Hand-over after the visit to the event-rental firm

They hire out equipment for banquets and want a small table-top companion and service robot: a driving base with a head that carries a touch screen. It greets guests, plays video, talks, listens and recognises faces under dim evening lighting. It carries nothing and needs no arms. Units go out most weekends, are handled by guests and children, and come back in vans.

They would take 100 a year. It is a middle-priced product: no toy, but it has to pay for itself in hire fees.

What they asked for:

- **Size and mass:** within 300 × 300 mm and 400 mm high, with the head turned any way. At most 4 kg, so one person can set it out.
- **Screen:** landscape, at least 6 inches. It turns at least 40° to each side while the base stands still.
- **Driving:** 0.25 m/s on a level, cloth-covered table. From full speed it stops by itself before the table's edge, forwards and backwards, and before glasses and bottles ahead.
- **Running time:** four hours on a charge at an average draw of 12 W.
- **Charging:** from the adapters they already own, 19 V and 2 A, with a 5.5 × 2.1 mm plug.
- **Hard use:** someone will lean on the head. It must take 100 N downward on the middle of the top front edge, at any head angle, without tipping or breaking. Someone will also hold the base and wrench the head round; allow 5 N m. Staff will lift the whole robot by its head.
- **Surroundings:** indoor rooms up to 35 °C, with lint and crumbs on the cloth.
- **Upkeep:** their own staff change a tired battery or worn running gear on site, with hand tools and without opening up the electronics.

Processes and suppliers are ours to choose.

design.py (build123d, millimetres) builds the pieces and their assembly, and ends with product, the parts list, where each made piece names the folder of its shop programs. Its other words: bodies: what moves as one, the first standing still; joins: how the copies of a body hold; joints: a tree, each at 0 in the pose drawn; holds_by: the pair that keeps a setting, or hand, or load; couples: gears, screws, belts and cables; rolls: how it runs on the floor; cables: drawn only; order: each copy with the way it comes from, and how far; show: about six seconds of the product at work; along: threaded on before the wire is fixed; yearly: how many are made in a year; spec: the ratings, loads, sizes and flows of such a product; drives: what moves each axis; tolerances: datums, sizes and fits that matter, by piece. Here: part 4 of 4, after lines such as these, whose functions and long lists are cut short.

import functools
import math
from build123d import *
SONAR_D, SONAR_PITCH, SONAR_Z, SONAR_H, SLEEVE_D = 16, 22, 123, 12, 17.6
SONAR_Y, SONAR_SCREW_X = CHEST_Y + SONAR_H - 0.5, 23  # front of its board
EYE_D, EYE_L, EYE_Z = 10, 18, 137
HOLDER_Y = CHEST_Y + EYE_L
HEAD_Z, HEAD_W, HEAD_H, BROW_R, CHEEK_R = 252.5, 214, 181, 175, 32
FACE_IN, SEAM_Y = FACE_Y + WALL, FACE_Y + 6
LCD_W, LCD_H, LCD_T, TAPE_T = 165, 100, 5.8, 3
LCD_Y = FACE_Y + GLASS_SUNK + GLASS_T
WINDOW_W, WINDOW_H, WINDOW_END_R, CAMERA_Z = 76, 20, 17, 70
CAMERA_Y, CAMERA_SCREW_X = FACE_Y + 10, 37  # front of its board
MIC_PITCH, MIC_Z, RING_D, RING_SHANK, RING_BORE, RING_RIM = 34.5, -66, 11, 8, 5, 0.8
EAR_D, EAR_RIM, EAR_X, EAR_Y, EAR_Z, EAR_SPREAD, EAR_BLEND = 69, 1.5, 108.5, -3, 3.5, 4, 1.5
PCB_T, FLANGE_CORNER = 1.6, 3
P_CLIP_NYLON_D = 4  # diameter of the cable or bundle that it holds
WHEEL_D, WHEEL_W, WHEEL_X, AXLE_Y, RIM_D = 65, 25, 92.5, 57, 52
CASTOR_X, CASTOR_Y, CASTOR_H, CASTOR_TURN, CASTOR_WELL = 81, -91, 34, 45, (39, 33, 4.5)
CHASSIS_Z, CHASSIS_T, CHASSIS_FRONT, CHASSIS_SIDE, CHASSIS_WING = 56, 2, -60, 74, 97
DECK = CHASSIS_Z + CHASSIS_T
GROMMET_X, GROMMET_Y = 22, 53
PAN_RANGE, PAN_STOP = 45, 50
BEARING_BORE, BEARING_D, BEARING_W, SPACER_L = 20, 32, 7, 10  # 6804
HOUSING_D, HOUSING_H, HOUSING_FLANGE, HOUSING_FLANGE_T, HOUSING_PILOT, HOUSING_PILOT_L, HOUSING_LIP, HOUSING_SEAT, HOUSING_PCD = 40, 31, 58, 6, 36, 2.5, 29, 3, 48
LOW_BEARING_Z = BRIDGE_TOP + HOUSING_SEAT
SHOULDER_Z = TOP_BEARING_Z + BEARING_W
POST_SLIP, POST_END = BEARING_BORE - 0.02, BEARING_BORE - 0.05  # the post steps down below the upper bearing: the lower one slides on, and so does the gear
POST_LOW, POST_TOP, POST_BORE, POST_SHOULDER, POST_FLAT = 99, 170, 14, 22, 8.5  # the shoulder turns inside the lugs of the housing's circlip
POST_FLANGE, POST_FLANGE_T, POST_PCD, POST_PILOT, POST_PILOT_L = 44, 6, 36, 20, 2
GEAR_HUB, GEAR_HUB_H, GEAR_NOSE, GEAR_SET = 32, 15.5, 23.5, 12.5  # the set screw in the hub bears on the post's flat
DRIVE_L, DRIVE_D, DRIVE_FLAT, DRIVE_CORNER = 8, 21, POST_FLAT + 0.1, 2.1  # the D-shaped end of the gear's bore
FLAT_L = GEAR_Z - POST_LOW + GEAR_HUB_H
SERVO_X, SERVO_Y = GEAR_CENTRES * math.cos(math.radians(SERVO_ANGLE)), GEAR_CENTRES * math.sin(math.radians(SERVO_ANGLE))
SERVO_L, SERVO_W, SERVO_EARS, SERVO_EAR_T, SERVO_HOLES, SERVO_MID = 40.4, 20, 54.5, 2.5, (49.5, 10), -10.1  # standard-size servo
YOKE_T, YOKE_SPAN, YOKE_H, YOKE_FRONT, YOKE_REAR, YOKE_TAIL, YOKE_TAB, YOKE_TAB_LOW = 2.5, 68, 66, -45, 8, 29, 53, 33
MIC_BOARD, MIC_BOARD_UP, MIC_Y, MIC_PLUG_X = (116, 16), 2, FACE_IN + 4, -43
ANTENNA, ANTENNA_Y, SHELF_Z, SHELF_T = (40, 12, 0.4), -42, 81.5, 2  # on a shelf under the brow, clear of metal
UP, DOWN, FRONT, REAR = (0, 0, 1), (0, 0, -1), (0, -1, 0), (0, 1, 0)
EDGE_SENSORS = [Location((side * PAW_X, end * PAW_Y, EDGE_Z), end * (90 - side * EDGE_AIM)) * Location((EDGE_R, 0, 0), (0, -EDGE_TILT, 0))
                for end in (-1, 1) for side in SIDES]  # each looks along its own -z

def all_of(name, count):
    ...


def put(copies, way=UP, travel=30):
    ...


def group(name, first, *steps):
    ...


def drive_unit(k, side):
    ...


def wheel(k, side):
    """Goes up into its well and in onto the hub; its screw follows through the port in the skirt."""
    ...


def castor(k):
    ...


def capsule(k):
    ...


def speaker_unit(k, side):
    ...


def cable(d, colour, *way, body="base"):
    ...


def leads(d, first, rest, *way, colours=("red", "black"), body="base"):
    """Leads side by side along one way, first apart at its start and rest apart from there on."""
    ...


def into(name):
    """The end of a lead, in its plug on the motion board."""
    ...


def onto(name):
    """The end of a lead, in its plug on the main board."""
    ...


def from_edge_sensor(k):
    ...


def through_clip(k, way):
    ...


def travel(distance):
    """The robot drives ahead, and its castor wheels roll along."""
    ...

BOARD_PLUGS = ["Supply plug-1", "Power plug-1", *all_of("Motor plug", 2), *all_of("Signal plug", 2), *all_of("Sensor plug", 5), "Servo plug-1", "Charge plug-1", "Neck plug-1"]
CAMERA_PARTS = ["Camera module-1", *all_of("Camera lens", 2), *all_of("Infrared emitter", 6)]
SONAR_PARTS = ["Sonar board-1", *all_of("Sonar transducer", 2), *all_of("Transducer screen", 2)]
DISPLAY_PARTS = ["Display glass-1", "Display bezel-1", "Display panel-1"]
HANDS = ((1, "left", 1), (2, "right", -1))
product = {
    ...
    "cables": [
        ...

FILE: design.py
        cable(2.6, "grey", ((14.5, AXLE_Y, 45), UP), ((GROMMET_X - 1, GROMMET_Y + 2, DECK), (0.6, 0, 1)), ((31, 60, 75), UP), ((31, 60, 103), UP),
              ((30.5, 50.5, 112), FRONT), ((30, 41, 103), DOWN), into("left motor")),
        cable(2.6, "grey", ((-14.5, AXLE_Y, 45), UP), ((3 - GROMMET_X, GROMMET_Y + 3, CHASSIS_Z), UP), ((-8, 55, 66), (1, 0.2, 0)), ((10, 60, 77), UP),
              ((10, 60, 105), UP), ((10, 51, 114), FRONT), ((10, 41, 105), DOWN), into("right motor")),
        cable(1.3, "orange", ((SERVO_X, SERVO_Y - SERVO_MID, 147), REAR), ((52, 45, 138), (0.2, 1, -0.8)), ((64, 62, 116), (0.7, 0, -1)), ((84, 50, 98), (0, -1, -0.5)),
              ((66, 38, 92), (-1, -0.5, 0)), ((54, 14, 93), FRONT), ((48, -7, 88), (-0.3, -1, -0.4)), into("servo")),
        cable(2.6, "grey", ((0, SONAR_Y + PCB_T + 8, SONAR_Z - 3), REAR), ((-14, -46, 123), (-1, 0, 0.3)), ((-55, -48, 138), (-1, 0.1, 0)), ((-90, -42, 124), DOWN),
              ((-70, -46, 107), (1, 0, -0.1)), ((-36, -46, 102), (1, 0, -0.4)), into("sonar")),
        cable(2, "grey", ((0, HOLDER_Y, EYE_Z), REAR), ((0, -58, EYE_Z), REAR), ((14, -44, 137), (1, 0, 0)), ((55, -48, 141), (1, 0, 0)), ((92, -40, 124), DOWN),
              ((72, -46, 105), (-1, 0, -0.1)), ((36, -48, 100), (-1, 0, -0.4)), into("eye")),
        *[cable(2, "grey", from_edge_sensor(k - 1), ((side * 72, -84, 60), (-0.7 * side, 0.7, 0.4)), ((side * 47, -60, 82), (-0.6 * side, 1, 0.3)), into(f"{hand} front")) for k, hand, side in HANDS],

        *[cable(2, "grey", from_edge_sensor(k + 1), ((side * 84, 99, 62), (-0.4 * side, -0.2, 1)), ((side * 62, 55, 78), FRONT), ((side * 56, 14, 84), (-0.5 * side, -1, 0)), into(f"{hand} hind"))
          for k, hand, side in HANDS],
        cable(P_CLIP_NYLON_D, "black", (into("neck")[0], UP), ((-16, -58, 92), (-1, -0.3, 0)), ((-52, -66, 90), (-1, -0.3, -0.2)), ((-88, -84, 76), (-1, 0, -0.2)), ((-103, -66, 75), REAR),
              ((-86, -46, 80), (0.7, 0.7, 0.1)), *through_clip(0, REAR), ((-62, -1, 85), (1, -0.1, 0.2)),
              ((-40, -6, 88), (1, 0, 0)), ((-15, -1, 85), (1, 0.1, 0)), ((0, 0, POST_LOW), UP), ("head", (-2, -1.5, POST_TOP + YOKE_T), (-0.25, -0.2, 1)),
              *[("head", *point) for point in (*through_clip(1, UP), ((-27, -22, 231), (0.2, 0, 1)), onto("neck"))]),
        *[cable(0.3, "orange", ((x, LCD_Y + LCD_T, 225), REAR), ((x, -39, 236), UP), onto(name), body="head") for x, name in ((0, "display"), (21, "touch"))],
        cable(2.6, "black", ((0, CAMERA_Y + PCB_T + 5, HEAD_Z + CAMERA_Z - 3), REAR), ((0, -40, HEAD_Z + CAMERA_Z - 3), REAR), ((0, -30, 309.5), DOWN), onto("camera"), body="head"),
        cable(3.2, "grey", ((MIC_PLUG_X, MIC_Y + PCB_T + 8, HEAD_Z + MIC_Z + MIC_BOARD_UP), REAR), ((-47, -34, 208), UP), ((-47, -26, 245), UP), onto("microphones"), body="head"),  # six cores
        *[lead for _, hand, side in HANDS for lead in leads(1.2, (0, 6, 0), (1.5 * side, 0.8, 1.5), ((side * 84.8, EAR_Y, HEAD_Z + EAR_Z - 17), (-side, 0, 0)),
                                                            ((side * 50, 16, 222), (-0.6 * side, 0.8, -0.2)), ((side * 30, 44, 244), UP), ((side * 30, 42, 282), (0, -0.4, 1)),
                                                            ((side * 40, 14, 300), FRONT), ((side * 45, -18, 286), (0, -1, -0.3)), onto(f"{hand} speaker"), body="head")],
        cable(1.1, "black", ((-15, ANTENNA_Y + ANTENNA[1] / 2, HEAD_Z + SHELF_Z - 0.6), (0, 1, -0.4)), ((-20, -24, 314), DOWN), onto("antenna"), body="head"),
    ],
    "order": [
        {"put": ["Skirt-1"]}, put(all_of("Skirt insert", 8)), put(all_of("Castor insert", 8) + all_of("Door insert", 2) + all_of("Cover insert", 4), DOWN),
        put(castor(1), DOWN, 40), put(castor(2), DOWN, 40), put(all_of("Castor screw", 8), DOWN, 40),
        *[put(f"{name}-{k}", tuple(place.z_axis.direction), 50) for k, place in enumerate(EDGE_SENSORS, 1) for name in ("Edge sensor", "Edge sensor screw")],
        group("strap", "Battery strap-1", put("Battery pad-1", DOWN)), put("@strap", UP, 50), put(all_of("Strap screw", 2), UP, 50),

        *[drive_unit(k, side) for k, _, side in HANDS],
        group("chassis", "Chassis plate-1", put(all_of("Chassis standoff", 4), DOWN), put(all_of("Grommet", 2)),
              put(["Main switch-1", "Switch rocker-1"], REAR), put(["Charge jack-1", "Service port-1"], REAR), put(["Jack nut-1", "Port nut-1"], FRONT),
              put("@drive 1", DOWN, 50), put("@drive 2", DOWN, 50), put(all_of("Bracket screw, thread lock", 8))),
        put("@chassis", UP, 80), put(all_of("Chassis screw", 6)), put(all_of("Wheel hood", 2), UP, 60), put(all_of("Hood screw", 4), UP, 60),
        group("motion board", "Motion board-1", put(BOARD_PLUGS)), put("@motion board", UP, 50), put(all_of("Motion board screw", 4)),

        # the post is pressed in with a tube under the lower inner ring, which reaches it through the housing's lip
        group("housing", "Bearing housing-1", put("Stop pin-1", DOWN), put(["Neck bearing outer-1", "Neck bearing inner-1"], UP, 40), put(["Bearing spacer-1", "Inner spacer-1"]),
              put(["Neck bearing outer-2", "Neck bearing inner-2"]), put("Housing circlip-1"), put("Neck post-1", UP, 70)),
        group("neck", "Neck bridge-1", put("Clip nut-1", (1, 0, 0)), put(all_of("Bridge nut", 4)), put("@housing", UP, 40), put(all_of("Housing screw, thread lock", 4), DOWN),
              put("Pan gear-1", DOWN, 40), put("Post circlip-1", DOWN), put("Gear set screw, thread lock-1", REAR),
              put(["Pan servo-1", "Servo output-1"], UP, 40), put(all_of("Nut bar", 2), DOWN), put(all_of("Servo screw, thread lock", 4), UP, 40), put("Servo horn-1", DOWN), put("Horn screw, thread lock-1", DOWN),
              put("Pan pinion-1", DOWN), put(all_of("Pinion screw, thread lock", 4), DOWN)),
        put("@neck", UP, 70), put(all_of("Bridge screw, thread lock", 4), DOWN, 50), put("Cable clip-1", (-1, 0, 0)), put("Clip screw-1", (-1, 0, 0)),

        group("body", "Body shell-1", put(all_of("Body insert", 6), DOWN), put(all_of("Collar insert", 3)), put("Sensor holder-1", DOWN, 100), put(all_of("Holder screw", 2), DOWN, 100),
              put("Infrared eye-1", FRONT), put(SONAR_PARTS, FRONT), put(all_of("Sonar screw", 2), FRONT), put(all_of("Sonar sleeve", 2), FRONT), put("Chest panel-1", FRONT),
              put("Side cap-1", (1, 0, 0)), put("Side cap-2", (-1, 0, 0))),
        # the leads of sonar and eye are plugged in with the body shell held 120 above its seat, and those of the speakers with the rear shell 140 behind
        put("@body", UP, 120), put(all_of("Body screw", 6), DOWN, 50), put("Neck collar-1"), put(all_of("Collar screw", 3)), put("Felt ring-1"),

        group("microphones", "Microphone board-1", *[put(capsule(k), FRONT) for k in (1, 2, 3, 4)], put("Microphone plug-1", REAR), put(all_of("Microphone boot", 4), FRONT)),
        group("frame", "Head frame-1", put(all_of("Frame nut", 4) + all_of("Frame standoff", 4), FRONT), put(all_of("Display tape", 2), FRONT)),
        group("yoke", "Head yoke-1", put("Clip nut-2", (-1, 0, 0))),
        group("face", "Face shell-1", put(all_of("Face insert", 10), REAR), put(["Camera window-1", *all_of("Glass tape", 2), *all_of("Microphone ring", 4)], FRONT),
              put(all_of("Microphone mesh", 4), REAR), put("Antenna-1", DOWN), put(DISPLAY_PARTS, FRONT), put(CAMERA_PARTS, REAR), put(all_of("Camera screw", 2), REAR),
              put("@microphones", REAR, 70), put(all_of("Microphone board screw", 3), REAR), put("@frame", REAR), put(all_of("Frame screw", 6), REAR),
              put("Main board-1", REAR), put(all_of("Main board screw", 4), REAR), put("Heat sink-1", REAR), put("@yoke", REAR, 70), put(all_of("Yoke screw, thread lock", 4), REAR)),
        put("@face", UP, 40), put(all_of("Post screw, thread lock", 4)), put("Cable clip-2", (1, 0, 0), 20), put("Clip screw-2", (1, 0, 0), 90),

        *[speaker_unit(k, side) for k, _, side in HANDS],
        group("rear of head", "Rear shell-1", *[put(name, (side, 0, 0), 40) for k, _, side in HANDS for name in (f"@speaker {k}", f"Ear grille-{k}")]),
        put("@rear of head", REAR, 140), put(all_of("Head screw", 4), REAR, 120),
        *[step for k, _, side in HANDS for step in wheel(k, side)],
        put("Battery-1", DOWN, 50), put("Battery plug-1", DOWN), put("Battery door-1", DOWN), put(all_of("Door screw", 2), DOWN),
        put("Motor cover-1", DOWN), put(all_of("Cover screw", 4), DOWN),
    ],
    "show": [
        {"light": True, "seconds": 0.5},
        {"move": {"left castor swivel": CASTOR_TURN - 90, "right castor swivel": -90 - CASTOR_TURN, **travel(40)}, "seconds": 0.7},
        {"move": travel(300), "seconds": 1.5},
        {"move": {"pan": PAN_RANGE}, "seconds": 1},
        {"move": {"pan": -PAN_RANGE}, "seconds": 2},
        {"move": {"pan": 0}, "seconds": 1},
    ],
    "tolerances": {
        "Bearing housing": {"general": "ISO 2768-mK", "datums": [(0, HOUSING_PCD / 2, 0), (HOUSING_PILOT / 2, 0, -1)],
                            "features": [{"at": (BEARING_D / 2, 0, HOUSING_H / 2), "size": "JS7", "position": 0.05, "ra": 1.6}]},
        "Neck post": {"general": "ISO 2768-mK", "datums": [(POST_PCD / 2, 0, POST_TOP - POST_LOW), (POST_PILOT / 2, 0, POST_TOP - POST_LOW + 1)],
                      "features": [{"at": (-BEARING_BORE / 2, 0, SHOULDER_Z - BEARING_W / 2 - POST_LOW), "size": "js6", "position": 0.05, "ra": 0.8},
                                   {"at": (-POST_SLIP / 2, 0, LOW_BEARING_Z + BEARING_W / 2 - POST_LOW), "size": "js6", "ra": 0.8}, {"at": (POST_FLAT, 0, FLAT_L / 2), "place": 0.04}]},
        "Pan gear": {"general": "ISO 2768-mK", "datums": [(GEAR_HUB / 2, 0, 0), (-BEARING_BORE / 2, 0, GEAR_HUB_H)],
                     "features": [{"at": (-BEARING_BORE / 2, 0, GEAR_HUB_H), "size": "H7", "ra": 1.6}, {"at": (DRIVE_FLAT, 0, DRIVE_L / 2), "place": 0.04}]},
    },
    "spec": {"grams": 3500, "size": [258, 252, 343], "volts": 11.1, "watts": 12, "run_hours": 4,
             "loads": [{"joint": "pan", "newton_metres": 5}, {"on": "Face shell-1", "newtons": 100, "way": DOWN, "at": (0, SEAM_Y, HEAD_Z + HEAD_H / 2)}]},  # a hand on the head
}
